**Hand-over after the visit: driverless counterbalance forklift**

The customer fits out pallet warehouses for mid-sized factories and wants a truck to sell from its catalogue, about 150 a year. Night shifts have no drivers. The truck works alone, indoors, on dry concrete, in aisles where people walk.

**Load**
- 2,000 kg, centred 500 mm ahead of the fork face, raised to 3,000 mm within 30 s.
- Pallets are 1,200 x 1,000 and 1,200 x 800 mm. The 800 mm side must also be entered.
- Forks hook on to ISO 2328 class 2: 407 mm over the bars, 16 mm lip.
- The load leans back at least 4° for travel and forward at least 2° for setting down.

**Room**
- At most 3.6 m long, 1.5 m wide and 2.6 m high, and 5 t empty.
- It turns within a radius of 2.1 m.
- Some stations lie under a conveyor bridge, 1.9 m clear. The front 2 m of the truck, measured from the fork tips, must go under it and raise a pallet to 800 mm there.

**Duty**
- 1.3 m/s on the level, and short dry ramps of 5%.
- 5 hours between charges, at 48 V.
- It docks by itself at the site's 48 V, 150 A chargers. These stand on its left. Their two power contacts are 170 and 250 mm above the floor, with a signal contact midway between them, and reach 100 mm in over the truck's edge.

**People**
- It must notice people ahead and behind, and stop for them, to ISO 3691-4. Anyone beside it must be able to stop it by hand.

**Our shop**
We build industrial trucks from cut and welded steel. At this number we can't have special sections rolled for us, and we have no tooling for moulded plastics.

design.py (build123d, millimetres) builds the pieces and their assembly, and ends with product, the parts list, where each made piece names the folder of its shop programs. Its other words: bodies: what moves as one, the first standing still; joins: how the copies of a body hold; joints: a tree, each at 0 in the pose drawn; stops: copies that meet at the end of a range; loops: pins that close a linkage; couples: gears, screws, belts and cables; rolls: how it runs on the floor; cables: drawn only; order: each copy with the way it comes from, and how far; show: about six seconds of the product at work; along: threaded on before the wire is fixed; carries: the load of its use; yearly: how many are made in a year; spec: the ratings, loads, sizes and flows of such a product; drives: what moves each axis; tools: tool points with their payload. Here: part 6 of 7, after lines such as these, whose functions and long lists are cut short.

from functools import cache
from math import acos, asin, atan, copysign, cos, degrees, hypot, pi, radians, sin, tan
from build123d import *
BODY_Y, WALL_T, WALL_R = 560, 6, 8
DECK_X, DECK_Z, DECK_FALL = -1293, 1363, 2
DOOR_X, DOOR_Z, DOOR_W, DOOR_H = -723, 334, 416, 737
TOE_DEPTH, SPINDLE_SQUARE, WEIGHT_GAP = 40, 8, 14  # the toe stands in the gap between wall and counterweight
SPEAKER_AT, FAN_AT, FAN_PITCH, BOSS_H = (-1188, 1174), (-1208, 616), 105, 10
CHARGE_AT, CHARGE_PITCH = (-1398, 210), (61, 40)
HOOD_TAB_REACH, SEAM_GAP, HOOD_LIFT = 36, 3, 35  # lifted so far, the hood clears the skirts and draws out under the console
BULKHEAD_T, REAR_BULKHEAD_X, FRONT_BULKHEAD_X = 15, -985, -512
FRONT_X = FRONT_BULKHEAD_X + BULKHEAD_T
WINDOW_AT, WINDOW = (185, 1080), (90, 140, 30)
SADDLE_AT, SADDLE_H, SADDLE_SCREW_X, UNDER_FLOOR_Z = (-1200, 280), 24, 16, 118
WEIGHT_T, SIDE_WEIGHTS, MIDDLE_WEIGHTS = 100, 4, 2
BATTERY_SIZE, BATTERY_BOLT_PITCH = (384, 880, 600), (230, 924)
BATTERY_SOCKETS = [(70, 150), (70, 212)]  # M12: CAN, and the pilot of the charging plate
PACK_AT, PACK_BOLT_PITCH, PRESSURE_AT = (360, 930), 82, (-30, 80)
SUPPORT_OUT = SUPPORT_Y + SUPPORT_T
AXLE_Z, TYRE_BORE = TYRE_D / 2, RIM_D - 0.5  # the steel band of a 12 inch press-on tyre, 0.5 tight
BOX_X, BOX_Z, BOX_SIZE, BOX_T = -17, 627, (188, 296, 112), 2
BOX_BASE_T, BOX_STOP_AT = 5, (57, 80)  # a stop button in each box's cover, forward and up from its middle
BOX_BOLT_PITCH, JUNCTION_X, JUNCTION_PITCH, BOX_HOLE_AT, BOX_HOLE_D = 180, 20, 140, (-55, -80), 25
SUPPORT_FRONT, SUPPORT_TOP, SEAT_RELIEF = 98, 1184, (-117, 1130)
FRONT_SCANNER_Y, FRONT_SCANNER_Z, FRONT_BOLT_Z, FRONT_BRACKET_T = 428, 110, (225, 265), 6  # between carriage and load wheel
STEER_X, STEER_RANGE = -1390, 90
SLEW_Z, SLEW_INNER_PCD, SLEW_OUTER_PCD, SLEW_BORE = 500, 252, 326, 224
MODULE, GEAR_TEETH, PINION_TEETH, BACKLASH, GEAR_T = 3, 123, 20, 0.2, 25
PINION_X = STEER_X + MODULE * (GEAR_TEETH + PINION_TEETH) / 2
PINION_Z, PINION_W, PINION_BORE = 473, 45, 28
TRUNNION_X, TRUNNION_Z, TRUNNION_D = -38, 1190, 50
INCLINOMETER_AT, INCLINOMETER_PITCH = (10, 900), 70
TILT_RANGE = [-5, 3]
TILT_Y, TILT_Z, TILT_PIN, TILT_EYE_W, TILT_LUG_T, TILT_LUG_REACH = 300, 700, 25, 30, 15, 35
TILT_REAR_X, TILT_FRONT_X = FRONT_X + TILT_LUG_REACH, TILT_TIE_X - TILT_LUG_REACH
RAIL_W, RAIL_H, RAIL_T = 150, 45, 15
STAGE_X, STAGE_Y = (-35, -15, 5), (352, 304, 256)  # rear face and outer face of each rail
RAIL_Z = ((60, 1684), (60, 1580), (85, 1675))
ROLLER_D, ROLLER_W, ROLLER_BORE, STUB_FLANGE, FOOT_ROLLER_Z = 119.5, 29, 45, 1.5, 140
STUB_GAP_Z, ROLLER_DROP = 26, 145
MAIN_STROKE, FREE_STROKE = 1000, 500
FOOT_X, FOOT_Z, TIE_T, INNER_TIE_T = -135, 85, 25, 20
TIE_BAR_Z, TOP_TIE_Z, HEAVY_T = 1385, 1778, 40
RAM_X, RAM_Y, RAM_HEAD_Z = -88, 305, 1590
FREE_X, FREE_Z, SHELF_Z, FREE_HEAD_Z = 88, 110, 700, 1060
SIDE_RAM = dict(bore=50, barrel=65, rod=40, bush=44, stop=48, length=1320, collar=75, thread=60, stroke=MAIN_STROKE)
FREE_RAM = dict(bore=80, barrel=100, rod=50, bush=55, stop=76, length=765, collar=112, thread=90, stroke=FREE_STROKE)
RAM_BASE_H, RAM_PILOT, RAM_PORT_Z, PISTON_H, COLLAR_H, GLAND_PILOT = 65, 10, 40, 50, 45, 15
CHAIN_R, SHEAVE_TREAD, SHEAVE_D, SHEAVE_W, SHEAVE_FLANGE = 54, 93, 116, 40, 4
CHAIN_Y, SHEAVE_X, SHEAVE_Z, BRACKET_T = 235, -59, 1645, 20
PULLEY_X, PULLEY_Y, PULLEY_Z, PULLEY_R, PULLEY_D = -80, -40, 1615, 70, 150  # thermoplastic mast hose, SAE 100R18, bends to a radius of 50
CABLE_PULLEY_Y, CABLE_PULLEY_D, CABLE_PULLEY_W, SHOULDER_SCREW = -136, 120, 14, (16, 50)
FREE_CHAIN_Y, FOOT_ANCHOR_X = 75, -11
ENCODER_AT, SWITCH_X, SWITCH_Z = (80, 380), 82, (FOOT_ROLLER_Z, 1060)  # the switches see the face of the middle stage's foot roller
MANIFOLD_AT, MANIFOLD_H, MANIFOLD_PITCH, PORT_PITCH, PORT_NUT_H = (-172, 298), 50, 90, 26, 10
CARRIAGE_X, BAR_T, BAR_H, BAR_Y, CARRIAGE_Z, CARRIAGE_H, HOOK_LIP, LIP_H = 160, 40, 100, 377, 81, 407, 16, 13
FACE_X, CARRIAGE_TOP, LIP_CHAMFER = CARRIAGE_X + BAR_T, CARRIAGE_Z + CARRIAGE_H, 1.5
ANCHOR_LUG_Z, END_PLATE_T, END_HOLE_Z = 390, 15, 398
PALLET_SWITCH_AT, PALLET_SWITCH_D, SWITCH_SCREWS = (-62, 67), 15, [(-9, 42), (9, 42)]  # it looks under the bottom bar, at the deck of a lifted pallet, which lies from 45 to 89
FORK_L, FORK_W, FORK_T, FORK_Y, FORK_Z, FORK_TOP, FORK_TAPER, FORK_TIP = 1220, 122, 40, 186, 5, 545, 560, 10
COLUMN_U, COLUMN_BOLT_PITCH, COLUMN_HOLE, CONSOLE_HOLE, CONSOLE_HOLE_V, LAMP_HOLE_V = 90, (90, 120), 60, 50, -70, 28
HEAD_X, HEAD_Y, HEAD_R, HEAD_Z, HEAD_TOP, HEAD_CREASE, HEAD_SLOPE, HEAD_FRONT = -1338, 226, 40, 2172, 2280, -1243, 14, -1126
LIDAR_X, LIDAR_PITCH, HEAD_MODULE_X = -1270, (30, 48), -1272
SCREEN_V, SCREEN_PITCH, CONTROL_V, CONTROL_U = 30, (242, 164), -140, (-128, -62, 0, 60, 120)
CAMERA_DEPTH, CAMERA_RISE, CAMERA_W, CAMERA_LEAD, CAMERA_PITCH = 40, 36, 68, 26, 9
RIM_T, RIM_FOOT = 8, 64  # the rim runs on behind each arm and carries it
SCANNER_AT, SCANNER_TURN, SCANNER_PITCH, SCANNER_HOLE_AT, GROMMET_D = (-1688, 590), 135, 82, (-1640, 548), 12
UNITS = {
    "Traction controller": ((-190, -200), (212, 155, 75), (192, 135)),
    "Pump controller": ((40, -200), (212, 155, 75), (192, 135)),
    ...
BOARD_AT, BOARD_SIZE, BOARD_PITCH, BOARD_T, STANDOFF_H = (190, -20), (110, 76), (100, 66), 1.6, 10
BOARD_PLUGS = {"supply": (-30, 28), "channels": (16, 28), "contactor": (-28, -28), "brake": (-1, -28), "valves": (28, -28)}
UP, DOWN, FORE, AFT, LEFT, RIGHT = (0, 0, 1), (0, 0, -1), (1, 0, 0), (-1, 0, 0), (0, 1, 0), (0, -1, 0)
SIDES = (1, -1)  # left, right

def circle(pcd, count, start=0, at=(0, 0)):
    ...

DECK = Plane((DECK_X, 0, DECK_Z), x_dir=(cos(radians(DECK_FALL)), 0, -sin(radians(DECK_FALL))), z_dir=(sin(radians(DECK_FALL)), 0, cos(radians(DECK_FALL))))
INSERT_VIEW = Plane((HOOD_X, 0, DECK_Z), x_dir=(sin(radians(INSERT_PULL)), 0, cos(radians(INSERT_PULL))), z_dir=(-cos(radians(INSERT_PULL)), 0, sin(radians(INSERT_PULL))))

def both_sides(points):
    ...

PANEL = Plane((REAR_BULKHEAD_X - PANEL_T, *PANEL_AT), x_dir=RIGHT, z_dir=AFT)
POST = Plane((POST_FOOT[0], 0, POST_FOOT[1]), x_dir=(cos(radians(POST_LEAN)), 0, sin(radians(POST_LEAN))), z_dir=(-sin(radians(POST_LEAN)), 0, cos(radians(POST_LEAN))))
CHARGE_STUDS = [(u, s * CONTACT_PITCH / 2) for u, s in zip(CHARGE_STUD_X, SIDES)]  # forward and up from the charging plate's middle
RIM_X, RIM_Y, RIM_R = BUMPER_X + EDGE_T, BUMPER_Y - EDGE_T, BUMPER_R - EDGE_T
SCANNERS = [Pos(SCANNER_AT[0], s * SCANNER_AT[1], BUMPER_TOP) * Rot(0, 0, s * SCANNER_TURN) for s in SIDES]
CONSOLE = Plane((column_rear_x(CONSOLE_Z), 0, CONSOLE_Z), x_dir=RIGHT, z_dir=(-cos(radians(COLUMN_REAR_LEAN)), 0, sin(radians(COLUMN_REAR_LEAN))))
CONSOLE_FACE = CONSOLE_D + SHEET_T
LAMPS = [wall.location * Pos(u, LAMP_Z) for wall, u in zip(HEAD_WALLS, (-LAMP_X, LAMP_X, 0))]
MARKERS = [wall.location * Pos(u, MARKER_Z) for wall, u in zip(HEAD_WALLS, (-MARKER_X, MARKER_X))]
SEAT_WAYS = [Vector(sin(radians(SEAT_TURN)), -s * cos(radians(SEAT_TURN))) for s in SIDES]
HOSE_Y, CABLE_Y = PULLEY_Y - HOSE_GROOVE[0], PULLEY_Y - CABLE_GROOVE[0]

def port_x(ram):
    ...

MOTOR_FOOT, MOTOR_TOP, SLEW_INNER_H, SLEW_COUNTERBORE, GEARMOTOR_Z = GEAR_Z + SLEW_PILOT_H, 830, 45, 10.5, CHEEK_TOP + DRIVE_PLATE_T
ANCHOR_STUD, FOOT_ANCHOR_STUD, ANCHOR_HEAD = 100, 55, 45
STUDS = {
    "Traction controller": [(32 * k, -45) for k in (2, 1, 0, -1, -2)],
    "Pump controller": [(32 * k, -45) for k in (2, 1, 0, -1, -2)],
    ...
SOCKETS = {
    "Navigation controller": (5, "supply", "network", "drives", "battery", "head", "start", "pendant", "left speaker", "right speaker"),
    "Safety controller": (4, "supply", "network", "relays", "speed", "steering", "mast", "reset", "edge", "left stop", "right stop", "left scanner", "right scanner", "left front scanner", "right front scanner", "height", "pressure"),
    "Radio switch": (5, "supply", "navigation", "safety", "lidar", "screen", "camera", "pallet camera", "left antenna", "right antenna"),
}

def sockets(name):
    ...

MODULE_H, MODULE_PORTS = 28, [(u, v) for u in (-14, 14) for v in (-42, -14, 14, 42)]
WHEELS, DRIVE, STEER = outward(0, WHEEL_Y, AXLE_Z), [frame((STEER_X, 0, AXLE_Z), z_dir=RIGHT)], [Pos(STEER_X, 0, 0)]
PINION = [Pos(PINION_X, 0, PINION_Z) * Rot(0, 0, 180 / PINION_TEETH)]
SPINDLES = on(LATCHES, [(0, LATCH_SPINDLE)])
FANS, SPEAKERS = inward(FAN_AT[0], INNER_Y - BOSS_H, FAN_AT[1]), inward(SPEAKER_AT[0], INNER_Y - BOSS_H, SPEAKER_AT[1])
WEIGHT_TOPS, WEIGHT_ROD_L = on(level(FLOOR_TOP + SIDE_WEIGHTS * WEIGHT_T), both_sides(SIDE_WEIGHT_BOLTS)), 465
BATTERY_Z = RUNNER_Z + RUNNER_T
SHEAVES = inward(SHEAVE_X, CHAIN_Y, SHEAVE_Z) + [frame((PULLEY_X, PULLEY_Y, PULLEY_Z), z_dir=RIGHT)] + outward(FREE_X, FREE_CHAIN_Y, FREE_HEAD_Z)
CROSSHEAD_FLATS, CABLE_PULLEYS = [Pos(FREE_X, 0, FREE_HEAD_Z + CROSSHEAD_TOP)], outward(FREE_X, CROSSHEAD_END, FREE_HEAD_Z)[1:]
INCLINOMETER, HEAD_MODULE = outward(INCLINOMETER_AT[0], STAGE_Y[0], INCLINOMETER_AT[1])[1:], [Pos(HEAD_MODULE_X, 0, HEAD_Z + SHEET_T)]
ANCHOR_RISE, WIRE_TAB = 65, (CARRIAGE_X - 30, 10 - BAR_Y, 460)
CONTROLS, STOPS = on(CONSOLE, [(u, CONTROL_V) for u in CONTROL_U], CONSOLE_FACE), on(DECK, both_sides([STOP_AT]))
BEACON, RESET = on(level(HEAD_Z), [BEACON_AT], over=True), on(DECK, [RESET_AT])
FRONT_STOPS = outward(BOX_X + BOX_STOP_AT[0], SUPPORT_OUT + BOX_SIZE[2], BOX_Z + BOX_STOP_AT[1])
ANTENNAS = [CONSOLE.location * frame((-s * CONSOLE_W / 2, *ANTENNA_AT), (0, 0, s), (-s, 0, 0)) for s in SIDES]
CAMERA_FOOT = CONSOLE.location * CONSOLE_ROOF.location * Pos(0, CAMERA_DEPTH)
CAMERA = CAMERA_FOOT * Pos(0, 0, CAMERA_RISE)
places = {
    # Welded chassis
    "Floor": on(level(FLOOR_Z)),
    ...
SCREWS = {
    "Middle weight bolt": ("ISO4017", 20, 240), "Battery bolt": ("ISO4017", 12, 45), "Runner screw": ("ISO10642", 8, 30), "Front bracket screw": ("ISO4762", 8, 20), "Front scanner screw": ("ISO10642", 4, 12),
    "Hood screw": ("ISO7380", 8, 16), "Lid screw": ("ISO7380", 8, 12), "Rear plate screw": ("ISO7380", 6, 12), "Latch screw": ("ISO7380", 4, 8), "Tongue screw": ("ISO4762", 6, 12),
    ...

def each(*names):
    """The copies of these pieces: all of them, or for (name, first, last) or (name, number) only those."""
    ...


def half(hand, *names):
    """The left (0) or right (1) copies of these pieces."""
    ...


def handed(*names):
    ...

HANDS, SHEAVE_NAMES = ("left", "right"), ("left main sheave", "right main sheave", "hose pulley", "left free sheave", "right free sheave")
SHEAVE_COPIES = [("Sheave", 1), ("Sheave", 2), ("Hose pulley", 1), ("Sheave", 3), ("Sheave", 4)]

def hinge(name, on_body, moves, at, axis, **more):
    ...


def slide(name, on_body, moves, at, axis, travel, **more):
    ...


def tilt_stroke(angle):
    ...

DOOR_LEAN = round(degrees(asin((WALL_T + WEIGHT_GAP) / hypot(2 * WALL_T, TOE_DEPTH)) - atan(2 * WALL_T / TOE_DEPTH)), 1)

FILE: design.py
joints = [
    *[hinge(f"{hand} wheel", "frame", f"{hand} wheel", at.position, LEFT) for hand, at in zip(HANDS, WHEELS)],
    hinge("steer", "frame", "drive unit", (STEER_X, 0, SLEW_Z), UP, range=[-STEER_RANGE, STEER_RANGE]),
    hinge("pinion", "frame", "pinion", (PINION_X, 0, PINION_Z), UP),
    hinge("traction", "drive unit", "drive wheel", (STEER_X, 0, AXLE_Z), LEFT),
    hinge("tilt", "frame", "outer mast", (TRUNNION_X, 0, TRUNNION_Z), LEFT, range=TILT_RANGE, after={"free lift": 100}),
    *[hinge(f"{hand} tilt eye", "frame", f"{hand} tilt barrel", (TILT_REAR_X, s * TILT_Y, TILT_Z), LEFT) for hand, s in zip(HANDS, SIDES)],
    *[slide(f"{hand} tilt stroke", f"{hand} tilt barrel", f"{hand} tilt rod", (TILT_REAR_X, s * TILT_Y, TILT_Z), FORE, [tilt_stroke(a) for a in TILT_RANGE[::-1]]) for hand, s in zip(HANDS, SIDES)],
    slide("lift", "outer mast", "middle mast", (RAM_X, RAM_Y, FOOT_Z), UP, [0, MAIN_STROKE]),
    slide("inner stage", "middle mast", "inner mast", (STAGE_X[2] + RAIL_W / 2, 0, FOOT_Z), UP, [0, MAIN_STROKE]),
    slide("free lift", "inner mast", "free ram", (FREE_X, 0, FREE_Z), UP, [0, FREE_STROKE]),
    slide("carriage", "inner mast", "carriage", (STAGE_X[2] + RAIL_W / 2, 0, CARRIAGE_Z), UP, [0, 2 * FREE_STROKE]),
    *[hinge(name, "middle mast" if k < 3 else "free ram", name, at.position, LEFT) for k, (name, at) in enumerate(zip(SHEAVE_NAMES, SHEAVES))],
    hinge("cable pulley", "free ram", "cable pulley", CABLE_PULLEYS[0].position, LEFT),
    # A door stands on the wall's edge, leans out until its toe meets the counterweight, and lifts off
    *[hinge(f"{hand} door", "frame", f"{hand} door", (DOOR_X, s * BODY_Y, DOOR_Z), (-s, 0, 0), range=[0, DOOR_LEAN], after={f"{hand} latch": 90}, lifts_off=True) for hand, s in zip(HANDS, SIDES)],
    *[hinge(f"{hand} latch", f"{hand} door", f"{hand} latch", at.position, (0, s, 0), range=[0, 90], holds_by=each(*half(k, "Door latch", "Latch spindle"))) for k, (hand, s, at) in enumerate(zip(HANDS, SIDES, SPINDLES))],
]
couples = [
    {"follows": "pinion", "drive": "steer", "ratio": -GEAR_TEETH / PINION_TEETH, "between": each("Pinion", "Ring gear")},
    {"follows": "inner stage", "drive": "lift", "ratio": 1, "cable": True},
    {"follows": "carriage", "drive": "free lift", "ratio": 2, "cable": True},
]
stops = [stop for joint, kind, stroke in (("lift", "Side", MAIN_STROKE), ("free lift", "Free", FREE_STROKE)) for stop in (
    {"joint": joint, "at": 0, "between": [f"{kind} piston-1", f"{kind} base-1"]}, {"joint": joint, "at": stroke, "between": [f"{kind} stop tube-1", f"{kind} gland-1"]})]
stops += [{"joint": f"{hand} door", "at": DOOR_LEAN, "between": each(("Door toe", k), "Upper weight")} for k, hand in enumerate(HANDS, 1)]

# The cylinders are rated at 15 MPa, which leaves 1.5 under the relief of 16.5 for friction, hoses and valves; the tilt cylinders act 490 under the trunnions. Tilt and lift have two cylinders each, and "by" names the left one.
# Valves, not brakes, hold the three hydraulic axes. One valve feeds both lifts: 2000 kg takes 8.7 MPa on the free lift and 12.5 on the main one (14.5 at the pump, with cold oil), so the free lift rises first
drives = [
    {"joint": "traction", "by": each("Drive gearbox", "Drive hub"), "rated": 820, "peak": 1800, "speed": 430, "brake": True},
    {"joint": "steer", "by": each("Steering gearmotor", "Steering shaft"), "rated": 600, "peak": 1500, "speed": 84},
    {"joint": "tilt", "by": ["Tilt barrel-1", "Tilt rod-1"], "rated": 28800, "peak": 31700, "speed": 2, "brake": True},
    {"joint": "lift", "by": ["Side barrel-1", "Side piston-1"], "rated": 58900, "peak": 64700, "speed": 75, "brake": True},
    {"joint": "free lift", "by": ["Free barrel-1", "Free piston-1"], "rated": 75300, "peak": 82900, "speed": 60, "brake": True},
]


# ---------------------------------------------------------------- order of assembly

def put(way, travel, *names):
    return [{"put": each(name), "from": list(way), "travel": travel} for name in names]


def fit(travel, *names, then=None):
    """Each piece comes in along its own z axis; a negative travel: from the other end. then: a further move out."""
    steps = []
    for name in names:
        ways = {}
        for copy in each(name):
            piece, number = copy.rsplit("-", 1)
            way = Plane(places[piece][int(number) - 1]).z_dir * (1 if travel > 0 else -1)
            ways.setdefault(tuple(round(v, 5) + 0.0 for v in way), []).append(copy)
        for way, alike in ways.items():
            steps.append({"put": alike, **({"path": [[abs(travel) * v for v in way], then]} if then else {"from": way, "travel": abs(travel)})})
    return steps


def screw_in(*names, more=2, then=None):
    return [step for name in names for step in fit(SCREWS[name if isinstance(name, str) else name[0]][2] + more, name, then=then)]


def from_sides(travel, *names):
    """Left copies come from the left and right ones from the right; a negative travel: from the middle."""
    ways = (LEFT, RIGHT) if travel > 0 else (RIGHT, LEFT)
    return [step for name in names for k in (0, 1) for step in put(ways[k], abs(travel), name[k] if isinstance(name, list) else half(k, name)[0])]


def together(way, travel, *names):
    return [{"put": each(*names), "from": list(way), "travel": travel}]


def group(name, *steps, **way):
    """Builds a group aside and puts it in: way is from_=, travel= or path=."""
    steps = sum(steps, [])
    return [{"group": name, "steps": steps}, {"put": [f"@{name}"], **{k.rstrip("_"): v for k, v in way.items()}}]


def first(*names):
    return [{"put": each(*names)}]


def thrust_steps(low, high):
    return fit(40, ("Thrust shim", low, high), ("Thrust pad", low, high)) + screw_in(("Thrust screw", low, high))


def put_by(steps):
    """The copies that these steps put in."""
    return [copy for step in steps for copy in (put_by(step["steps"]) if "group" in step else step["put"]) if not copy.startswith("@")]


def while_slid(stage, by, steps):
    """These steps, with all that the steps of a stage have put in slid along the mast, up or, if by is negative, down."""
    return [{**step, "aside": {copy: [0, 0, by] for copy in put_by(stage)}} if "put" in step else step for step in steps]


def nest(stage, name, before, *steps):
    """A stage goes in at the top of the one before it, and is run out at the foot; there its foot rollers go on, and the top rollers that bear on it."""
    nested = group(name, *steps, path=[[0, 0, RAIL_Z[stage - 1][1] + STUB_GAP_Z - FOOT_ROLLER_Z], [350, 0, 0]])
    nested += while_slid(before, ROLLER_DROP, fit(40, ("Mast roller", 2 * stage + 3, 2 * stage + 4)))
    return nested + while_slid(nested, -ROLLER_DROP, fit(40, ("Mast roller", 2 * stage - 1, 2 * stage)))


def lipped_rails(stage, name):
    """Each rail is welded to its lip and straightened by itself, and then laid in the stage's jig."""
    rail = lambda k: (handed(f"{name} rail")[k], ("Rail lip", 2 * stage - 1 + k), (0, SIDES[k], 0))
    return [step for piece, lip, way in map(rail, (0, 1)) for step in group(f"{piece} with lip", first(piece), put(way, 50, lip), from_=way, travel=100)]


def pad_steps(stage):
    return fit(20, *half(stage, "Wear pad")) + screw_in(*half(stage, "Pad screw"))


def cylinder_group(kind, k, ram, *more, **way):
    part = lambda name: (f"{kind} {name}", k)
    rings = put(DOWN, 20, (f"{kind} guide ring", 2 * k - 1)) + put(UP, 60, (f"{kind} guide ring", 2 * k))
    plunger_steps = group(f"{kind} plunger {k}", first(part("piston")), put(DOWN, 40, part("backup ring"), part("piston seal")), rings, put(UP, 60, part("rod")), put(UP, 1500, part("stop tube")), from_=UP, travel=ram["length"] + 60)
    gland_steps = group(f"{kind} head {k}", first(part("gland")), put(DOWN, 30, part("rod bush")), put(UP, 20, part("wiper")), from_=UP, travel=260)
    return group(f"{kind} cylinder {k}", first(part("barrel")), put(DOWN, 30, part("base")), put(UP, 30, part("collar")), plunger_steps, gland_steps, *more, **way)


def sheave_steps(k):
    way = tuple(Plane(SHEAVES[k - 1]).z_dir)
    bearing = together(way, 40, ("Sheave bearing inner", k), ("Sheave bearing outer", k))
    return group(f"sheave {k}", first(SHEAVE_COPIES[k - 1]), bearing, fit(15, ("Bore circlip", k)), from_=way, travel=45) + fit(15, ("Sheave circlip", k))

def anchor_steps(low, high):
    groups = [group(f"anchor {k}", first(("Chain anchor", k)), put(DOWN, 90, ("Anchor locknut", k)), from_=UP, travel=110) for k in range(low, high + 1)]
    return sum(groups, []) + fit(45, ("Anchor nut", low, high))


def wheel_steps(k):
    way, back = ((LEFT, RIGHT), (RIGHT, LEFT))[k]
    bearing = lambda n: (("Wheel bearing cone", 2 * k + n), ("Wheel bearing cup", 2 * k + n))
    return group(f"{HANDS[k]} wheel", first(("Load wheel", k + 1)), put(way, 200, ("Tyre", k + 1)), together(back, 90, *bearing(1)), put(back, 50, ("Wheel seal", k + 1)), put(way, 130, ("Wheel spacer", k + 1)), together(way, 90, *bearing(2)), from_=way, travel=220)


def door_steps(k):
    s, part = SIDES[k], lambda name: half(k, name)[0]
    swing = {"at": [DOOR_X, s * BODY_Y, DOOR_Z], "axis": [-s, 0, 0], "angle": DOOR_LEAN}
    lift = list(Vector(0, 0, TOE_DEPTH + 10).rotate(Axis.X, -s * DOOR_LEAN))
    return group(f"{HANDS[k]} door", first(part("Door")), put((0, -s, 0), 20, part("Door toe")), together((0, s, 0), 30, part("Door latch"), part("Latch spindle")), screw_in(part("Latch screw")), turn=swing, path=[lift, [0, 120 * s, 0]])


def fork_steps(k):
    return [{"put": each(("Fork", k + 1)), "path": [[0, -SIDES[k] * FORK_Y, 0], [0, 0, LIP_H + 1], [150, 0, 0]]}]


def box_cover_steps(k):
    way, button = (LEFT, RIGHT)[k], (("Stop button base", k + 3), ("Stop button", k + 3))
    return group(f"{HANDS[k]} box cover", first(handed("box cover")[k]), together(way, 60, *button), fit(60, ("Panel nut", k + 10)), from_=way, travel=130)


def front_scanner_steps(k):
    scanner = together(FORE, 40, *half(k, "Front scanner", "Front scanner window"))
    return group(f"{HANDS[k]} front scanner", first(("Front bracket", k + 1)), scanner, screw_in(*half(k, "Front scanner screw")), from_=FORE, travel=60)


chassis_steps = [
    *first("Floor"), *put(UP, 100, "Rear bulkhead", "Front bulkhead"), *put(AFT, 650, "Drive cheek"), *put(FORE, 100, "Mast support"), *put(UP, 700, ("Tilt lug", 1, 4)),
    *put(AFT, 100, "Lifting lug", "Tower rib"), *put(UP, 150, "Deck", "Lid tab"), *from_sides(100, handed("wall")), *fit(130, "Door stop", then=(0, 0, 400)), *fit(30, "Fan boss", then=(-400, 0, 0)), *put(AFT, 60, "Hood tab", "Rear strip"),
    *from_sides(400, handed("skirt")), *from_sides(250, "Fender"), *from_sides(200, handed("post")), *put(tuple(POST.z_dir), 100, "Post cap"), *from_sides(100, "Sill"), *put(DOWN, 60, "Bumper post"),
]
weight_steps = [
    *[{"put": each(("Side weight", k)), "path": [[0, 0, 2 * WEIGHT_T], [-700, 0, 0]]} for k in range(1, 2 * SIDE_WEIGHTS + 1)],
    {"put": each("Lower weight"), "path": [[0, 0, 2 * WEIGHT_T], [0, -1200, 0]]}, {"put": each("Upper weight"), "path": [[0, 0, WEIGHT_T], [0, -1200, 0]]},
    *fit(WEIGHT_ROD_L, "Weight rod"), *screw_in("Middle weight bolt"), *fit(60, "Weight nut"),
    *fit(20, "Battery runner", then=(0, -1200, 0)), *screw_in("Runner screw"), *fit(20, "Runner sleeve"),
]
electric_steps = [
    *fit(-30, "Window grommet", "Cable saddle"), *screw_in("Saddle screw"),
    *group("panel", first("Panel"), fit(100, *UNITS), screw_in("Unit screw"), fit(20, "Standoff", "Relay board"), screw_in("Board screw"), from_=AFT, travel=700), *screw_in("Panel bolt"),
    *fit(60, "Fan", "Speaker"), *screw_in("Fan screw", "Speaker screw", more=60, then=(-400, 0, 80)),
    *together(LEFT, 40, "Charging block", "Charging contact", "Pilot contact"), *screw_in("Charging screw"), *together(tuple(DECK.z_dir), 60, ("Stop button base", 1, 2), ("Stop button", 1, 2)), *fit(40, "Reset button"), *fit(60, ("Panel nut", 7, 9)),
]
drive_steps = [
    *group("drive", first("Drive gearbox", "Drive hub", "Traction motor", "Traction brake"), group("drive wheel", first("Drive rim"), put(RIGHT, 200, ("Tyre", 3)), from_=RIGHT, travel=200), screw_in("Rim bolt"),
           put(UP, 460, "Ring gear"), group("slewing ring", first("Slewing outer ring", "Slewing inner ring"), fit(50, "Ring dowel"), from_=UP, travel=440),
           screw_in("Inner ring screw"), put(UP, 400, "Steering lug"), screw_in("Lug screw"), put(UP, 400, "Drive plate"), screw_in("Outer ring screw"),
           group("gearmotor", first("Steering gearmotor", "Steering shaft"), put(tuple(Plane(PINION[0]).x_dir), 20, "Pinion key"), from_=UP, travel=150), screw_in("Gearmotor screw", more=320),
           put(DOWN, 50, "Pinion", "Pinion washer"), screw_in("Pinion screw"),
           put(AFT, 220, "Rear gear guard"), put(FORE, 310, "Front gear guard"), screw_in("Gear guard screw"), path=[[0, 0, 3], [-650, 0, 0]]), *screw_in("Drive plate bolt"),
    *group("power pack", first("Valve block", "Pump motor", "Oil tank"), fit(20, "Pressure sensor"), from_=AFT, travel=700), *screw_in("Pack bolt", more=80, then=(0, 0, 500)),
    *fit(250, "Stub axle"), *screw_in("Axle bolt"), *wheel_steps(0), *wheel_steps(1), *fit(60, "Axle nut", "Hub cap"), *screw_in("Hub cap screw"),
    *front_scanner_steps(0), *front_scanner_steps(1), *screw_in("Front bracket screw"),
]
outer_steps = [
    *first(*handed("outer rail")), *put(UP, 160, "Rail cheek", ("Rail horn", 1, 2)), *fit(40, ("Roller stub", 1, 2)), *put(AFT, 150, "Mast foot", "Tie bar", "Tilt tie"), *from_sides(60, "Foot gusset", "Tilt arm"),
    *put(AFT, 80, ("Tilt lug", 5, 8), "Trunnion beam", "Tie post"), *put(FORE, 40, "Clamp pad"), *from_sides(60, "Trunnion plate", "Trunnion"),
    *put(UP, 80, "Top tie"), *from_sides(220, handed("top band"), handed("band")), *pad_steps(0), *thrust_steps(1, 2), *fit(40, ("Hose clamp", 1)), *screw_in(("Clamp screw", 1, 2)),
    *anchor_steps(1, 2), *put(DOWN, 30, "Hose manifold"), *screw_in("Manifold screw", more=280, then=(-300, 0, 0)), *fit(40, "Height encoder", "Inclinometer", "Mast switch"), *screw_in("Encoder screw", "Inclinometer screw"),
]
middle_steps = nest(
    1, "middle mast", outer_steps, lipped_rails(1, "middle"), put(UP, 220, "Middle cheek", ("Rail horn", 3, 4), "Cheek rib"), fit(40, ("Roller stub", 3, 6)),
    put(AFT, 100, "Middle tie", "Sheave bracket", "Ram head"), put(UP, 60, "Middle top tie"), put(DOWN, 100, "Pulley hanger"), fit(60, "Sheave pin", "Chain keeper"), pad_steps(1), thrust_steps(3, 6))
# With the middle stage at full lift a side cylinder goes in from the front, and comes out so for new seals
lifted_stage = [step for step in middle_steps if not set(put_by([step])) & set(each(("Mast roller", 1, 2)))]
side_steps = [
    *[step for k, way in enumerate(SEAT_WAYS, 1) for step in while_slid(lifted_stage, MAIN_STROKE, cylinder_group("Side", k, SIDE_RAM, put(DOWN, 1400, ("Barrel strap", k)), path=[[0, 0, 3], list(way * 200), [300, 0, 0]]))],
    *screw_in(("Ram foot bolt", 1, 2)), *screw_in("Strap screw", more=100, then=(-250, 0, 0)), *fit(40, ("Port fitting", 1, 2)), *[step for k, s in enumerate(SIDES, 1) for step in fit(10, ("Breather", k), then=(0, 150 * s, 100))], *screw_in("Ram head bolt", more=200),
]
inner_steps = [
    *nest(2, "inner mast", outer_steps + middle_steps + side_steps, lipped_rails(2, "inner"), fit(40, ("Roller stub", 7, 8)), put(DOWN, 50, "Inner foot"), put(AFT, 60, "Inner tie", "Clamp tie"), put(FORE, 200, "Seat gusset", "Anchor shelf"),
          thrust_steps(7, 8), cylinder_group("Free", 1, FREE_RAM, from_=UP, travel=1800), screw_in(("Ram foot bolt", 3)), fit(100, ("Port fitting", 3), ("Breather", 3)),
          fit(40, ("Hose clamp", 2), "Cable clamp"), screw_in(("Clamp screw", 3, 5)), put(UP, 70, "Foot anchor"), fit(45, ("Anchor nut", 7, 8), ("Anchor locknut", 7, 8)), anchor_steps(3, 4)),
    *[step for k in (1, 2, 3) for step in sheave_steps(k)],
]
carriage_steps = [
    *group("carriage", first("Top bar"), put(AFT, 60, "Roller plate"), put(FORE, 60, "Bottom bar"), from_sides(40, "End plate"), put(AFT, 150, "Anchor lug", "Wire tab"), fit(40, ("Roller stub", 9, 12)),
           fit(40, ("Mast roller", 9, 12)), thrust_steps(9, 12), fit(45, "Lug gland", "Pallet switch"), screw_in("Pallet switch screw"), put(DOWN, 40, "Pallet camera"), screw_in("Pallet camera screw"), from_=UP, travel=1800),
    *fit(40, "Carriage stop"), *screw_in("Carriage stop screw"), *anchor_steps(5, 6),
    *group("crosshead", first("Crosshead"), sheave_steps(4), sheave_steps(5), fit(40, "Cable pulley"), fit(60, "Pulley screw"), from_=UP, travel=60), *screw_in("Crosshead screw"), *fit(40, "Free keeper"), *screw_in("Keeper screw"),
]
mast_steps = [
    *fit(50, "Block dowel"), *group("mast", outer_steps, middle_steps, side_steps, inner_steps, carriage_steps, fit(50, "Trunnion shim"),
           *[group(f"{hand} block", first(("Trunnion block", k)), fit(-50, ("Trunnion bush", k)), from_=way, travel=60) for k, hand, way in zip((1, 2), HANDS, (LEFT, RIGHT))], from_=UP, travel=1350),
    *screw_in("Block bolt"), *fit(20, "Grease nipple"), *together(DOWN, 700, "Tilt barrel", "Tilt rod"), *fit(-80, "Tilt pin"), *fit(12, "Tilt circlip"),
    *fork_steps(0), *fork_steps(1), *fit(70, "Fork pin"),
    *group("backrest", first("Backrest hoop"), put(FORE, 60, "Backrest rod", "Backrest leg", "Backrest slat"), from_=UP, travel=300), *screw_in("Backrest screw"),
]
bumper_steps = [
    *group("bumper", first("Bumper deck"), put(DOWN, 40, "Bumper rim"), put(FORE, 60, *handed("bumper arm")), put(UP, 40, "Safety edge", "Bumper grommet"),
           *[group(f"{hand} scanner", first(("Scanner guard", k + 1)), together(tuple(Plane(SCANNERS[k]).x_dir), 80, *half(k, "Scanner", "Scanner window")), screw_in(*half(k, "Scanner screw")), from_=UP, travel=40) for k, hand in enumerate(HANDS)],
           screw_in("Guard screw"), path=[[0, 0, -2], [-1100, 0, 0]]), *screw_in("Bumper bolt"),
]
cover_steps = [
    *fit(150, "Box base"), *screw_in("Box bolt"), *fit(60, "Box grommet"), *fit(130, "Junction module"), *screw_in("Junction screw"), *box_cover_steps(0), *box_cover_steps(1), *screw_in("Box cover screw"),
    *put(RIGHT, 1100, "Battery"), *[step for k in range(1, 5) for step in screw_in(("Battery bolt", k), more=15, then=(0, 200 * (-1) ** k, 0))],
    *door_steps(0), *door_steps(1), *fit(-200, "Latch tongue", then=(0, 0, 400)), *fit(200, "Tongue washer", then=(0, 0, 400)), *screw_in("Tongue screw", more=200, then=(0, 0, 400)),
    *put(AFT, 30, "Rear plate"), *screw_in("Rear plate screw"), *group("hood", first("Hood"), put(tuple(INSERT_VIEW.z_dir), 60, "Hood insert"), path=[[0, 0, HOOD_LIFT], [-450, 0, 0]]), *fit(20, "Hood sleeve"), *screw_in("Hood screw"),
    *fit(60, "Lid", "Lid sleeve"), *screw_in("Lid screw"),
]
tower_steps = [
    *group("tower", first("Column"), put(AFT, 180, "Column foot", "Column back", "Column strip"), put(UP, 40, "Head floor"), put(AFT, 320, "Head band"), put(UP, 30, "Head rail"),
           fit(20, "Lamp grommet"), [step for k in (1, 2, 3) for step in together(tuple(Plane(LAMPS[k - 1]).z_dir), 40, ("Line lamp", k), ("Lamp lens", k))], fit(30, "Marker lamp"), screw_in("Lamp screw", "Marker screw"),
           together(DOWN, 40, "Beacon base", "Beacon"), fit(30, ("Panel nut", 6)), fit(120, "Head module"), screw_in("Head module screw"),
           group("head lid", first("Head lid"), together(UP, 40, "Lidar", "Lidar dome"), screw_in("Lidar screw"), from_=UP, travel=130), screw_in("Head screw"), from_=UP, travel=100), *screw_in("Column bolt", more=70, then=(-400, 0, 0)), *fit(30, "Column grommet"),
]
console_steps = [
    *group("console back", first("Console back"), put(tuple(CONSOLE.z_dir), 30, "Console tab"), from_=tuple(CONSOLE.z_dir), travel=60), *screw_in("Console bolt"), *fit(30, "Console grommet"),
    *group("console", first("Console band"), fit(60, "Console face", "Console bezel", "Screen"), screw_in("Screen screw"), fit(40, "Key switch", "Start button", "USB socket", "Pendant socket"), fit(40, ("Panel nut", 1, 5)),
           fit(30, "Antenna", "Antenna nut", "Camera grommet", "Camera bracket"), screw_in("Bracket screw"), fit(15, "Bracket nut"), together(tuple(Plane(CAMERA).z_dir), 50, "Camera", "Camera glass"), screw_in("Camera screw"),
           from_=tuple(CONSOLE.z_dir), travel=120), *screw_in(("Console screw", 1, 2)), *screw_in(("Console screw", 3, 4), more=12, then=(-250, 0, 0)),
]


# ---------------------------------------------------------------- chains, hoses and cables

def cable(d, finish, *way):
    """Straight runs between rounded corners; a body's name says what carries the corners after it, and a fourth number is a corner's radius."""
    body, corners, through = "frame", [], []
    for item in way:
        if isinstance(item, str):
            body = item
        else:
            corners.append((body, Vector(*tuple(item)[:3]), (*item, 3.6 * d)[3]))
    runs = [b - a for (_, a, _), (_, b, _) in zip(corners, corners[1:])]
    for (body, point, bend), before, after in zip(corners, [None, *runs], [*runs, None]):
        if before is None or after is None:
            through.append((body, point, before or after))
        else:
            reach = min(max(bend * tan(radians(before.get_angle(after)) / 2), 2), 0.495 * before.length, 0.495 * after.length)
            through += [(body, point - before.normalized() * reach, before), (body, point + after.normalized() * reach, after)]
    return {"d": d, "finish": finish, "through": [[body, [round(v, 1) for v in point], [round(v, 3) for v in run.normalized()]] for body, point, run in through]}


def over_sheave(x, y, z, carrier, radius=CHAIN_R):
    return carrier, (x - radius, y, z + radius, radius), (x + radius, y, z + radius, radius)


def terminal(unit, k):
    """The top of a unit's stud or socket; k = None: its signal plug."""
    (u, v), size, _ = UNITS[unit]
    du, dv = (0, 45) if k is None else STUDS[unit][k] if unit in STUDS else sockets(unit)[k]
    return PANEL.from_local_coords((u + du, v + dv, size[2] + 14))


def board_plug(k):
    return PANEL.from_local_coords((BOARD_AT[0] + BOARD_PLUGS[k][0], BOARD_AT[1] + BOARD_PLUGS[k][1], STANDOFF_H + 14))


def duct(point, x):
    """The point straight behind another, in the plane that the loom runs in."""
    return x, point.Y, point.Z


def link(d, finish, a, b, x):
    """A lead between two terminals of the panel."""
    return cable(d, finish, a, duct(a, x), duct(b, x), b)


def from_panel(d, start, x, *way):
    return cable(d, LOOM, start, duct(start, x), *way)


def in_console(v, depth, u=0):
    return CONSOLE.from_local_coords((u, v, depth))


def behind(place, depth, at=(0, 0)):
    return (place * Pos(*at, -depth)).position


RED, LOOM, PHASE, HOSE, CHAIN = "#b01818 plastic", "black rubber", "#d86a10 plastic", "black rubber", "#565656 paint"
ANCHOR_TOP, COLUMN_MID, LANE = ANCHOR_RISE + ANCHOR_HEAD - 9, DECK_X + COLUMN_U, 7
WINDOW_Y, WINDOW_Z = WINDOW_AT
T, P, S = "Traction controller", "Pump controller", "Steering controller"
NAV, SAFETY, SWITCH = "Navigation controller", "Safety controller", "Radio switch"

# Leaf chains BL 546, 93 kN each; then the wire of the height encoder
chains = [
    *[cable(15, CHAIN, "outer mast", (SHEAVE_X - CHAIN_R, s * CHAIN_Y, TIE_BAR_Z + ANCHOR_TOP), *over_sheave(SHEAVE_X, s * CHAIN_Y, SHEAVE_Z, "middle mast"), "inner mast", (FOOT_ANCHOR_X, s * CHAIN_Y, FOOT_Z + TIE_T + ANCHOR_TOP - ANCHOR_RISE)) for s in SIDES],
    *[cable(15, CHAIN, "inner mast", (FREE_X - CHAIN_R, s * FREE_CHAIN_Y, SHELF_Z + ANCHOR_TOP), *over_sheave(FREE_X, s * FREE_CHAIN_Y, FREE_HEAD_Z, "free ram"), "carriage", (FREE_X + CHAIN_R, s * FREE_CHAIN_Y, ANCHOR_LUG_Z + ANCHOR_TOP)) for s in SIDES],
    cable(1.5, "steel", "outer mast", (WIRE_TAB[0], WIRE_TAB[1], ENCODER_AT[1] + 50), "carriage", (WIRE_TAB[0], WIRE_TAB[1], WIRE_TAB[2] + 8)),
]


def pack_hose(k, *way):
    """From a port of the valve block through both bulkheads."""
    x, y, z = REAR_BULKHEAD_X - 227, PACK_AT[0] + 60 * (k - 1), WINDOW_Z + 14 + 18 * k
    return cable(14, HOSE, (x, y, PACK_AT[1]), (x - 110 - 18 * k, y, PACK_AT[1]), (x - 110 - 18 * k, WINDOW_Y + 28, z), (FRONT_X + 70 + 20 * k, WINDOW_Y + 28, z), *way)


def manifold(s, k, drop=0):
    """One of the three ports in the underside of a manifold: -1, 0 or 1."""
    return MANIFOLD_AT[0] + 2, s * (MANIFOLD_AT[1] + k * PORT_PITCH), TIE_BAR_Z - MANIFOLD_H - PORT_NUT_H - drop


SIDE_PORT_X, PORT_Z = RAM_X + port_x(SIDE_RAM) - 30, FOOT_Z + RAM_PORT_Z
# Hose and cable are reeved like the chains, so their lengths between the clamps stay the same: each is drawn taut over its pulley and clamped on both stages
UNDER_CLAMP_Z, PORT_LOOP_Y = 340, 168
hoses = [
    pack_hose(2, (-330, 240, 960), "outer mast", manifold(1, -1, 370), manifold(1, -1)),
    cable(14, HOSE, "outer mast", manifold(1, 0), manifold(1, 0, 120), (-120, 0, 1190), manifold(-1, 0, 120), manifold(-1, 0)),
    *[cable(14, HOSE, "outer mast", manifold(s, 1), manifold(s, 1, 430), (-112, s * 215, 820), (-112, s * 215, 560), (-260, s * RAM_Y, 300), (-260, s * RAM_Y, PORT_Z), (SIDE_PORT_X, s * RAM_Y, PORT_Z)) for s in SIDES],
    cable(14, HOSE, "outer mast", manifold(-1, -1), manifold(-1, -1, 180), (PULLEY_X - PULLEY_R, HOSE_Y, 1145), *over_sheave(PULLEY_X, HOSE_Y, PULLEY_Z, "middle mast", PULLEY_R),
          "inner mast", (PULLEY_X + PULLEY_R, HOSE_Y, UNDER_CLAMP_Z + 40), (PULLEY_X + PULLEY_R, PORT_LOOP_Y, 300), (FREE_X, PORT_LOOP_Y, 260), (FREE_X, PORT_LOOP_Y, FREE_Z + RAM_PORT_Z), (FREE_X, 30 - port_x(FREE_RAM), FREE_Z + RAM_PORT_Z)),
    *[pack_hose(k, (TILT_REAR_X + x, TILT_Y, 960), "left tilt barrel", (TILT_REAR_X + x, TILT_Y, TILT_Z + 44)) for k, x in enumerate((55, 150))],
    *[cable(10, HOSE, "left tilt barrel", (TILT_REAR_X + x, TILT_Y - 9, TILT_Z + 38), (TILT_REAR_X + x, 0, TILT_Z + 90), "right tilt barrel", (TILT_REAR_X + x, 9 - TILT_Y, TILT_Z + 38)) for x in (55, 150)],
]

# 48 V, battery, main fuse 300 A, 50 mm2: through the contactor to B+ of the traction and pump controllers, and by a fuse of 50 A to the steering controller.
# 48 V, control fuse 30 A, ahead of the contactor: the converter, and by the key fuse of 5 A the key switch. The key feeds the converter's remote input and the motor controllers' logic and precharge.
# 48 V, charging contacts, 150 A: the battery's own charging port. Its contactor closes only while the pilot contact is made and the navigation controller commands it;
# the battery sets or stops the charger's current over the pilot. By CAN it gives the navigation controller its charge, temperatures and limits, and warns before it cuts off.
# Traction motor 48 V 160 A and pump motor 48 V 190 A: three phases from their controllers. Steering servo 48 V 25 A: one hybrid cable, with its encoder.
# 24 V, converter, 20 A, 4 mm2 to the fuse block. Its branches: navigation controller with lamps and speakers 4 A (3.3 used), safety controller with its sensors 3 A (1.3),
# switch with lidar, screen and cameras 3 A (1.5), relay board 5 A, each fan 1 A.
# Relay board, 24 V 6 A: two force-guided relays in series, held by the safety controller's two channels, feed the contactor's coil and the coil drivers of traction and pump controller.
# Their break contacts and the contactor's mirror contact form one loop back to the safety controller, which allows no restart while it is open.
# Traction brake and encoder: traction controller. Lowering and tilt valves: one driver each in the pump controller. Motor controllers: CAN from the navigation controller.
# Safety controller: stop buttons, reset button, safety edge, four scanners, the safe channels of the traction and steering encoders, and both channels of the pressure sensor;
# the front stop buttons by the junction modules behind them; the mast switches by the left one, and both channels of the height encoder, which reads the carriage from the floor up, and the inclinometer by the right one.
# From these it picks the scanners' fields, which take in the sides of the forks, and holds the truck to 0.3 m/s while the forks are over 300 high or a load hides the front scanners. It ends lifting at 110% of the rated load:
# 10.6 MPa in the free lift and 15.5 above it. Ethernet gives the navigation controller height, tilt and pressure.
# Navigation controller: lamps and beacon by the head module; speakers, start button and hand control.
# It carries loads with the fork tops at 295, so that the front scanners look out under the pallet, and takes ramps with the load uphill.
# It sets a pallet 1200 deep down again when the pressure shows more than 1750 kg.
# It slows the lift to 20 mm/s before each cylinder's stop, and ends lowering when the pressure falls under that of the empty carriage, as the chains go slack.
# Radio switch: Ethernet and 24 V to lidar, screen and cameras, and a coaxial lead to each antenna. The USB sockets extend the screen's; the pallet switch is an input of the pallet camera.
# Signal cables carry both leads or more; cable ties hold the looms
BATTERY_PLUG = Vector(DOOR_X - 120, WINDOW_Y, BATTERY_Z + BATTERY_SIZE[2] + 39)
MOTOR_BOX = Vector(STEER_X + 80, 0, MOTOR_TOP + 26)
power_cables = [
    cable(13, RED, BATTERY_PLUG + (-10, -22, 0), (-853, 163, 1045), (-1075, 163, 1045), (-1075, 120, 975), (-1049, -55, 975), terminal("Main fuse", 1)),
    cable(13, LOOM, BATTERY_PLUG + (-10, 0, 0), (-853, 185, 1062), (-1120, 185, 1062), (-1105, 125, 960), (-1105, 125, 600), (-1084, -42, 600), terminal(T, 1)),
    cable(13, RED, terminal("Main fuse", 0), (-1049, -55, 810), (-1089, 30, 810), terminal("Main contactor", 0)),
    cable(13, RED, terminal("Main contactor", 1), (-1100, 30, 965), (-1104, -74, 965), (-1104, -74, 730), terminal(T, 0)),
    *[link(13, colour, terminal(T, k), terminal(P, k), x) for k, colour, x in ((0, RED, -1128), (1, LOOM, -1122))],
    link(6, RED, terminal(P, 0), terminal("Steering fuse", 0), -1110), link(6, RED, terminal("Steering fuse", 1), terminal(S, 0), -1110),
    link(6, RED, terminal("Main fuse", 0), terminal("Control fuse", 0), -1100), link(6, RED, terminal("Control fuse", 1), terminal("Converter", 0), -1100),
    *[link(6, LOOM, terminal(P, 1), terminal(unit, 1), -1118) for unit in (S, "Converter")],
    *[cable(12, PHASE, terminal(T, 2 + k), terminal(T, 2 + k) + (-12, 0, -42), (-1150 - 16 * k, 150, 623), (-1150 - 16 * k, 120, 1080), (STEER_X - 30, 22 * (k - 1), 1080), "drive unit",
            MOTOR_BOX + (0, 22 * (k - 1), 130), MOTOR_BOX + (0, 22 * (k - 1), 0)) for k in range(3)],
    *[cable(12, PHASE, terminal(P, 2 + k), terminal(P, 2 + k) + (-56, 0, 60), (-1140, terminal(P, 2 + k).Y, 1275 - 14 * k), (-1275, 200, 1275 - 14 * k), (-1290, PACK_AT[0] + 30 * (1 - k), 1185), (-1209, PACK_AT[0] + 30 * (1 - k), 1185)) for k in range(3)],
    from_panel(10, terminal(S, 3), -1175, (PINION_X, -150, GEARMOTOR_Z + 240), (PINION_X, -36, GEARMOTOR_Z + 240)),
    *[cable(10, colour, (DOOR_X, WINDOW_Y + 11 * s, BATTERY_PLUG.Z - 14), (DOOR_X, WINDOW_Y + 11 * s, 1030), (-1010, WINDOW_Y + 11 * s, 1030), (-1010, 162 + 7 * s, 960), (-1010, 162 + 7 * s, 600), (-1040, 300, 586), (-1300, 470 + 11 * s, 586),
            (CHARGE_AT[0] + u, 510, 586), (CHARGE_AT[0] + u, 508, CHARGE_AT[1] + v), (CHARGE_AT[0] + u, BODY_Y + WALL_T - 22, CHARGE_AT[1] + v)) for s, colour, (u, v) in zip(SIDES, (RED, LOOM), CHARGE_STUDS)],
]


def under_the_floor(d, socket, s, lane, *way):
    """From the safety controller down through the drive wheel's well and the saddle under the floor."""
    x = SADDLE_AT[0] + lane
    return from_panel(d, terminal(SAFETY, socket), -1125, (-1125, -120, 1000), (-1135, -120, 630), (-1084, -120, 604), (-1080, s * 120, 300), (-1170, s * 200, 190), (x, s * 205, UNDER_FLOOR_Z), (x, s * 340, UNDER_FLOOR_Z), *way)


ENCODER_TOP = MOTOR_TOP + 85
CAN_SOCKET, PILOT_SOCKET = [(DOOR_X + x, y, BATTERY_Z + BATTERY_SIZE[2] + 20) for x, y in BATTERY_SOCKETS]
control_cables = [
    *[link(5, colour, terminal("Converter", 2 + k), terminal("Fuse block", k), x) for k, colour, x in ((0, RED, -1090), (1, LOOM, -1096))],
    *[link(5, LOOM, terminal("Fuse block", k), end, -1100) for k, end in zip((2, 4, 5, 7), (*[terminal(unit, "supply") for unit in SOCKETS], board_plug("supply")))],
    link(5, RED, terminal("Control fuse", 1), terminal("Key fuse", 1), -1086),
    from_panel(5, terminal(NAV, "battery"), -1095, (-1095, BATTERY_SOCKETS[0][1], 1075), (*CAN_SOCKET[:2], 1075), CAN_SOCKET),
    cable(4, LOOM, PILOT_SOCKET, (*PILOT_SOCKET[:2], 1052), (-1010, PILOT_SOCKET[1], 1052), (-1010, 184, 960), (-1010, 184, 600), (-1040, 300, 572), (-1300, 470, 572), (CHARGE_AT[0], 520, 572),
          (CHARGE_AT[0], 520, CHARGE_AT[1]), (CHARGE_AT[0], BODY_Y + WALL_T - 22, CHARGE_AT[1])),
    link(5, RED, terminal("Converter", None), terminal(T, None), -1118), link(5, LOOM, board_plug("brake"), terminal(T, None), -1124), link(5, LOOM, board_plug("valves"), terminal(P, None), -1124),
    link(5, LOOM, terminal(NAV, "drives"), terminal(T, None), -1112), link(5, LOOM, terminal(T, None), terminal(P, None), -1106), link(5, LOOM, terminal(P, None), terminal(S, None), -1106),
    link(5, LOOM, terminal(NAV, "network"), terminal(SWITCH, "navigation"), -1104), link(5, LOOM, terminal(SAFETY, "network"), terminal(SWITCH, "safety"), -1112),
    link(6, LOOM, terminal(SAFETY, "relays"), board_plug("channels"), -1108), from_panel(5, board_plug("contactor"), -1116, (-1116, 30, 890), (-1075, 30, 890)),
    from_panel(5, terminal(T, None), -1112, (-1112, -90, 1015), (-1260, -90, 1030), (STEER_X, -60, 1040), "drive unit", (STEER_X, -48, 960), (STEER_X, -48, MOTOR_TOP + 55)),
    from_panel(5, terminal(T, None), -1112, (-1112, -70, 1000), (STEER_X, 0, 1010), "drive unit", (STEER_X, 0, ENCODER_TOP)),
    from_panel(5, terminal(SAFETY, "speed"), -1150, (STEER_X, -16, 1050), "drive unit", (STEER_X, -16, ENCODER_TOP)),
    from_panel(5, terminal(SAFETY, "steering"), -1140, (PINION_X, -16, 970), (PINION_X, -16, GEARMOTOR_Z + 315)),
    *[from_panel(5, terminal(P, None), -1122, (-1122, -100, 985), (x, 140, 985), (x, 140, PACK_AT[1]), (x, 189, PACK_AT[1])) for x in (REAR_BULKHEAD_X - 45, REAR_BULKHEAD_X - 105, REAR_BULKHEAD_X - 165)],
    from_panel(5, terminal(SAFETY, "pressure"), -1104, (-1104, -100, 1170), (-1085, 130, 1170), (-1005, 230, 1170), behind(places["Pressure sensor"][0], -210), behind(places["Pressure sensor"][0], -58)),
    *[from_panel(5, terminal(SAFETY, f"{hand} stop"), -1112, behind(at, 90), behind(at, 40)) for hand, at in zip(HANDS, STOPS)],
    *[from_panel(4, terminal(NAV, f"{hand} speaker"), -1240, (-1300, s * 300, 1090), behind(at, -90), behind(at, -54)) for hand, s, at in zip(HANDS, SIDES, SPEAKERS)],
    *[from_panel(4, terminal("Fuse block", k), -1240, (-1300, s * 300, 900), (-1310, s * 525, 700), (-1310, s * 525, FAN_AT[1]), (FAN_AT[0] - 60, s * 525, FAN_AT[1])) for k, s in zip((3, 6), SIDES)],
    from_panel(5, terminal(SAFETY, "reset"), -1112, behind(RESET[0], 90), behind(RESET[0], 24)),
    *[under_the_floor(6, f"{hand} scanner", s, -4, (-1500, s * 470, 110), (x + 40, y, 72), (x, y, 72), (x, y, 120), behind(at, -26, (-36, 0))) for hand, s, at, (x, y) in zip(HANDS, SIDES, SCANNERS, both_sides([SCANNER_HOLE_AT]))],
    under_the_floor(4, "edge", -1, 4, (-1500, -270, 110), (-1590, -270, 78), (RIM_X + RIM_T, -270, 78)),
]


def lane(k):
    """Ten cables rise in the column, in two rows of five."""
    return LANE * (k // 5 - 0.5), LANE * (k % 5 - 2)


def up_the_column(k, start, *way):
    dx, y = lane(k)
    return from_panel(6, start, COLUMN_MID + dx, (COLUMN_MID + dx, y, DECK_Z - 60), *way)


def to_head(k, start, *way):
    return up_the_column(k, start, (-1192, lane(k)[1], HEAD_Z + 70), *way)


def to_console(k, start, *way):
    dx, y = lane(k)
    return up_the_column(k, start, (COLUMN_MID + dx, y, in_console(CONSOLE_HOLE_V + dx, 0).Z - 5), in_console(CONSOLE_HOLE_V + dx, 28, -y), *way)


def head_port(k):
    """Over a port of the head module, and then the port."""
    return behind(HEAD_MODULE[0], -70, MODULE_PORTS[k]), behind(HEAD_MODULE[0], -MODULE_H - 10, MODULE_PORTS[k])


def in_head(k, *way):
    return cable(5, LOOM, *head_port(k)[::-1], *way)


def to_front(start, k, *way):
    """Through both bulkheads, in one of five lanes."""
    z = WINDOW_Z + 40 - LANE * k
    return from_panel(6, start, -1130, (-1100, WINDOW_Y - 20, z), (FRONT_X + 60, WINDOW_Y - 20, z), *way)

def into_box(s, k):
    """Through the mast support to a port of its junction module, in one of three lanes."""
    dx, dz = circle(8, 3)[k]
    hole, port = BOX_HOLE + (dx, 0, dz), Vector(BOX_X + JUNCTION_X - 14, 0, BOX_Z + MODULE_PORTS[k][1])
    return hole + (0, s * 364, 0), hole + (0, s * 505, 0), port + (0, s * 510, 0), port + (0, s * (SUPPORT_OUT + BOX_BASE_T + MODULE_H + 10), 0)


BOX_HOLE = Vector(BOX_X + BOX_HOLE_AT[0], 0, BOX_Z + BOX_HOLE_AT[1])
SCREEN_BACK, FRONT_LEAD_X = CONSOLE_FACE - 34, SUPPORT_FRONT + FRONT_BRACKET_T + 4
sensor_cables = [
    to_head(5, terminal(SWITCH, "lidar"), (-1200, -20, HEAD_TOP - 25), (-1215, 0, HEAD_TOP + 14), (LIDAR_X + 32, 0, HEAD_TOP + 14)),
    to_head(9, terminal(NAV, "head"), *head_port(6)),
    *[in_head(k, behind(at, 30, (0, LAMP_HOLE_V)), behind(at, -10, (0, LAMP_HOLE_V)), behind(at, -26, (0, 20.5))) for k, at in zip((7, 4, 1), LAMPS)],
    *[in_head(k, behind(at, 40), behind(at, 0)) for k, at in zip((3, 5), MARKERS)],
    in_head(0, behind(BEACON[0], 60), behind(BEACON[0], 14)),
    to_console(7, terminal(SWITCH, "screen"), in_console(SCREEN_V, 28), in_console(SCREEN_V, SCREEN_BACK)),
    *[to_console(k, start, behind(at, 75), behind(at, 24)) for k, start, at in ((4, terminal("Converter", None), CONTROLS[0]), (3, terminal(NAV, "start"), CONTROLS[1]),
      (1, terminal("Key fuse", 0), CONTROLS[0]), (0, terminal(NAV, "pendant"), CONTROLS[4]))],
    *[cable(5, LOOM, in_console(SCREEN_V - 50, SCREEN_BACK, u), in_console(SCREEN_V - 50, 46, u), behind(at, 59), behind(at, 24)) for u, at in zip(CONTROL_U[2:4], CONTROLS[2:4])],
    *[to_console(k, terminal(SWITCH, f"{hand} antenna"), behind(at, 50), behind(at, 12)) for k, hand, at in zip((8, 6), HANDS, ANTENNAS)],
    to_console(2, terminal(SWITCH, "camera"), behind(CAMERA_FOOT, 60, (0, -CAMERA_LEAD)), behind(CAMERA_FOOT, -CAMERA_RISE, (0, -CAMERA_LEAD)), behind(CAMERA, 0, (0, -21))),
    *[to_front(terminal(SAFETY, socket), k, (-440, s * 368, 900), (-330, s * 368, BOX_HOLE.Z), *into_box(s, 1)) for k, (s, socket) in enumerate(zip(SIDES, ("mast", "height")))],
    *[to_front(terminal(SAFETY, f"{hand} front scanner"), k, (-440, s * 384, 900), (-330, s * 384, 500), (FRONT_LEAD_X, s * 384, 500), (FRONT_LEAD_X, s * 410, 400), (FRONT_LEAD_X, s * 446, 290), (FRONT_LEAD_X, s * 446, FRONT_SCANNER_Z + 38))
      for k, hand, s in zip((2, 3), HANDS, SIDES)],
    cable(4, LOOM, "outer mast", (SWITCH_X, 370, SWITCH_Z[0] + 6), (SWITCH_X, 370, 330), (-40, 370, 470), "frame", *into_box(1, 2)),
    cable(4, LOOM, "outer mast", (SWITCH_X, 370, SWITCH_Z[1] - 6), (SWITCH_X, 370, 600), (0, 370, 570), "frame", *into_box(1, 0)),
    cable(5, LOOM, "outer mast", (ENCODER_AT[0] - 55, -368, ENCODER_AT[1]), (-40, -368, ENCODER_AT[1]), "frame", *into_box(-1, 2)),
    cable(5, LOOM, "outer mast", (INCLINOMETER_AT[0] + 20, -367, INCLINOMETER_AT[1]), (SWITCH_X, -367, INCLINOMETER_AT[1]), (SWITCH_X, -367, 600), (0, -367, 570), "frame", *into_box(-1, 0)),
    *[cable(4, LOOM, behind(at, 40), behind(at, 66), behind(module, -68, MODULE_PORTS[5]), behind(module, -MODULE_H - 10, MODULE_PORTS[5])) for at, module in zip(FRONT_STOPS, places["Junction module"])],
    to_front(terminal(SWITCH, "pallet camera"), 4, (-330, CABLE_Y, 960), "outer mast", (PULLEY_X - PULLEY_R, CABLE_Y, 960, CHAIN_R), *over_sheave(PULLEY_X, CABLE_Y, PULLEY_Z, "middle mast", PULLEY_R),
             "inner mast", (PULLEY_X + PULLEY_R, CABLE_Y, UNDER_CLAMP_Z), (PULLEY_X + PULLEY_R, CABLE_PULLEY_Y, UNDER_CLAMP_Z), (FREE_X - CHAIN_R, CABLE_PULLEY_Y, UNDER_CLAMP_Z), *over_sheave(FREE_X, CABLE_PULLEY_Y, FREE_HEAD_Z, "free ram"),
             "carriage", (FREE_X + CHAIN_R, CABLE_PULLEY_Y, 330), (CARRIAGE_X + BAR_T / 2, -100, 330), (CARRIAGE_X + BAR_T / 2, -90, 374), (CARRIAGE_X + BAR_T / 2, -46, 374)),
    cable(4, LOOM, "carriage", (CARRIAGE_X - 11, PALLET_SWITCH_AT[0], PALLET_SWITCH_AT[1] + 26), (CARRIAGE_X - 11, PALLET_SWITCH_AT[0], 220), (CARRIAGE_X + BAR_T / 2, -22, 280), (CARRIAGE_X + BAR_T / 2, -22, CARRIAGE_TOP - BAR_H - 28)),
]
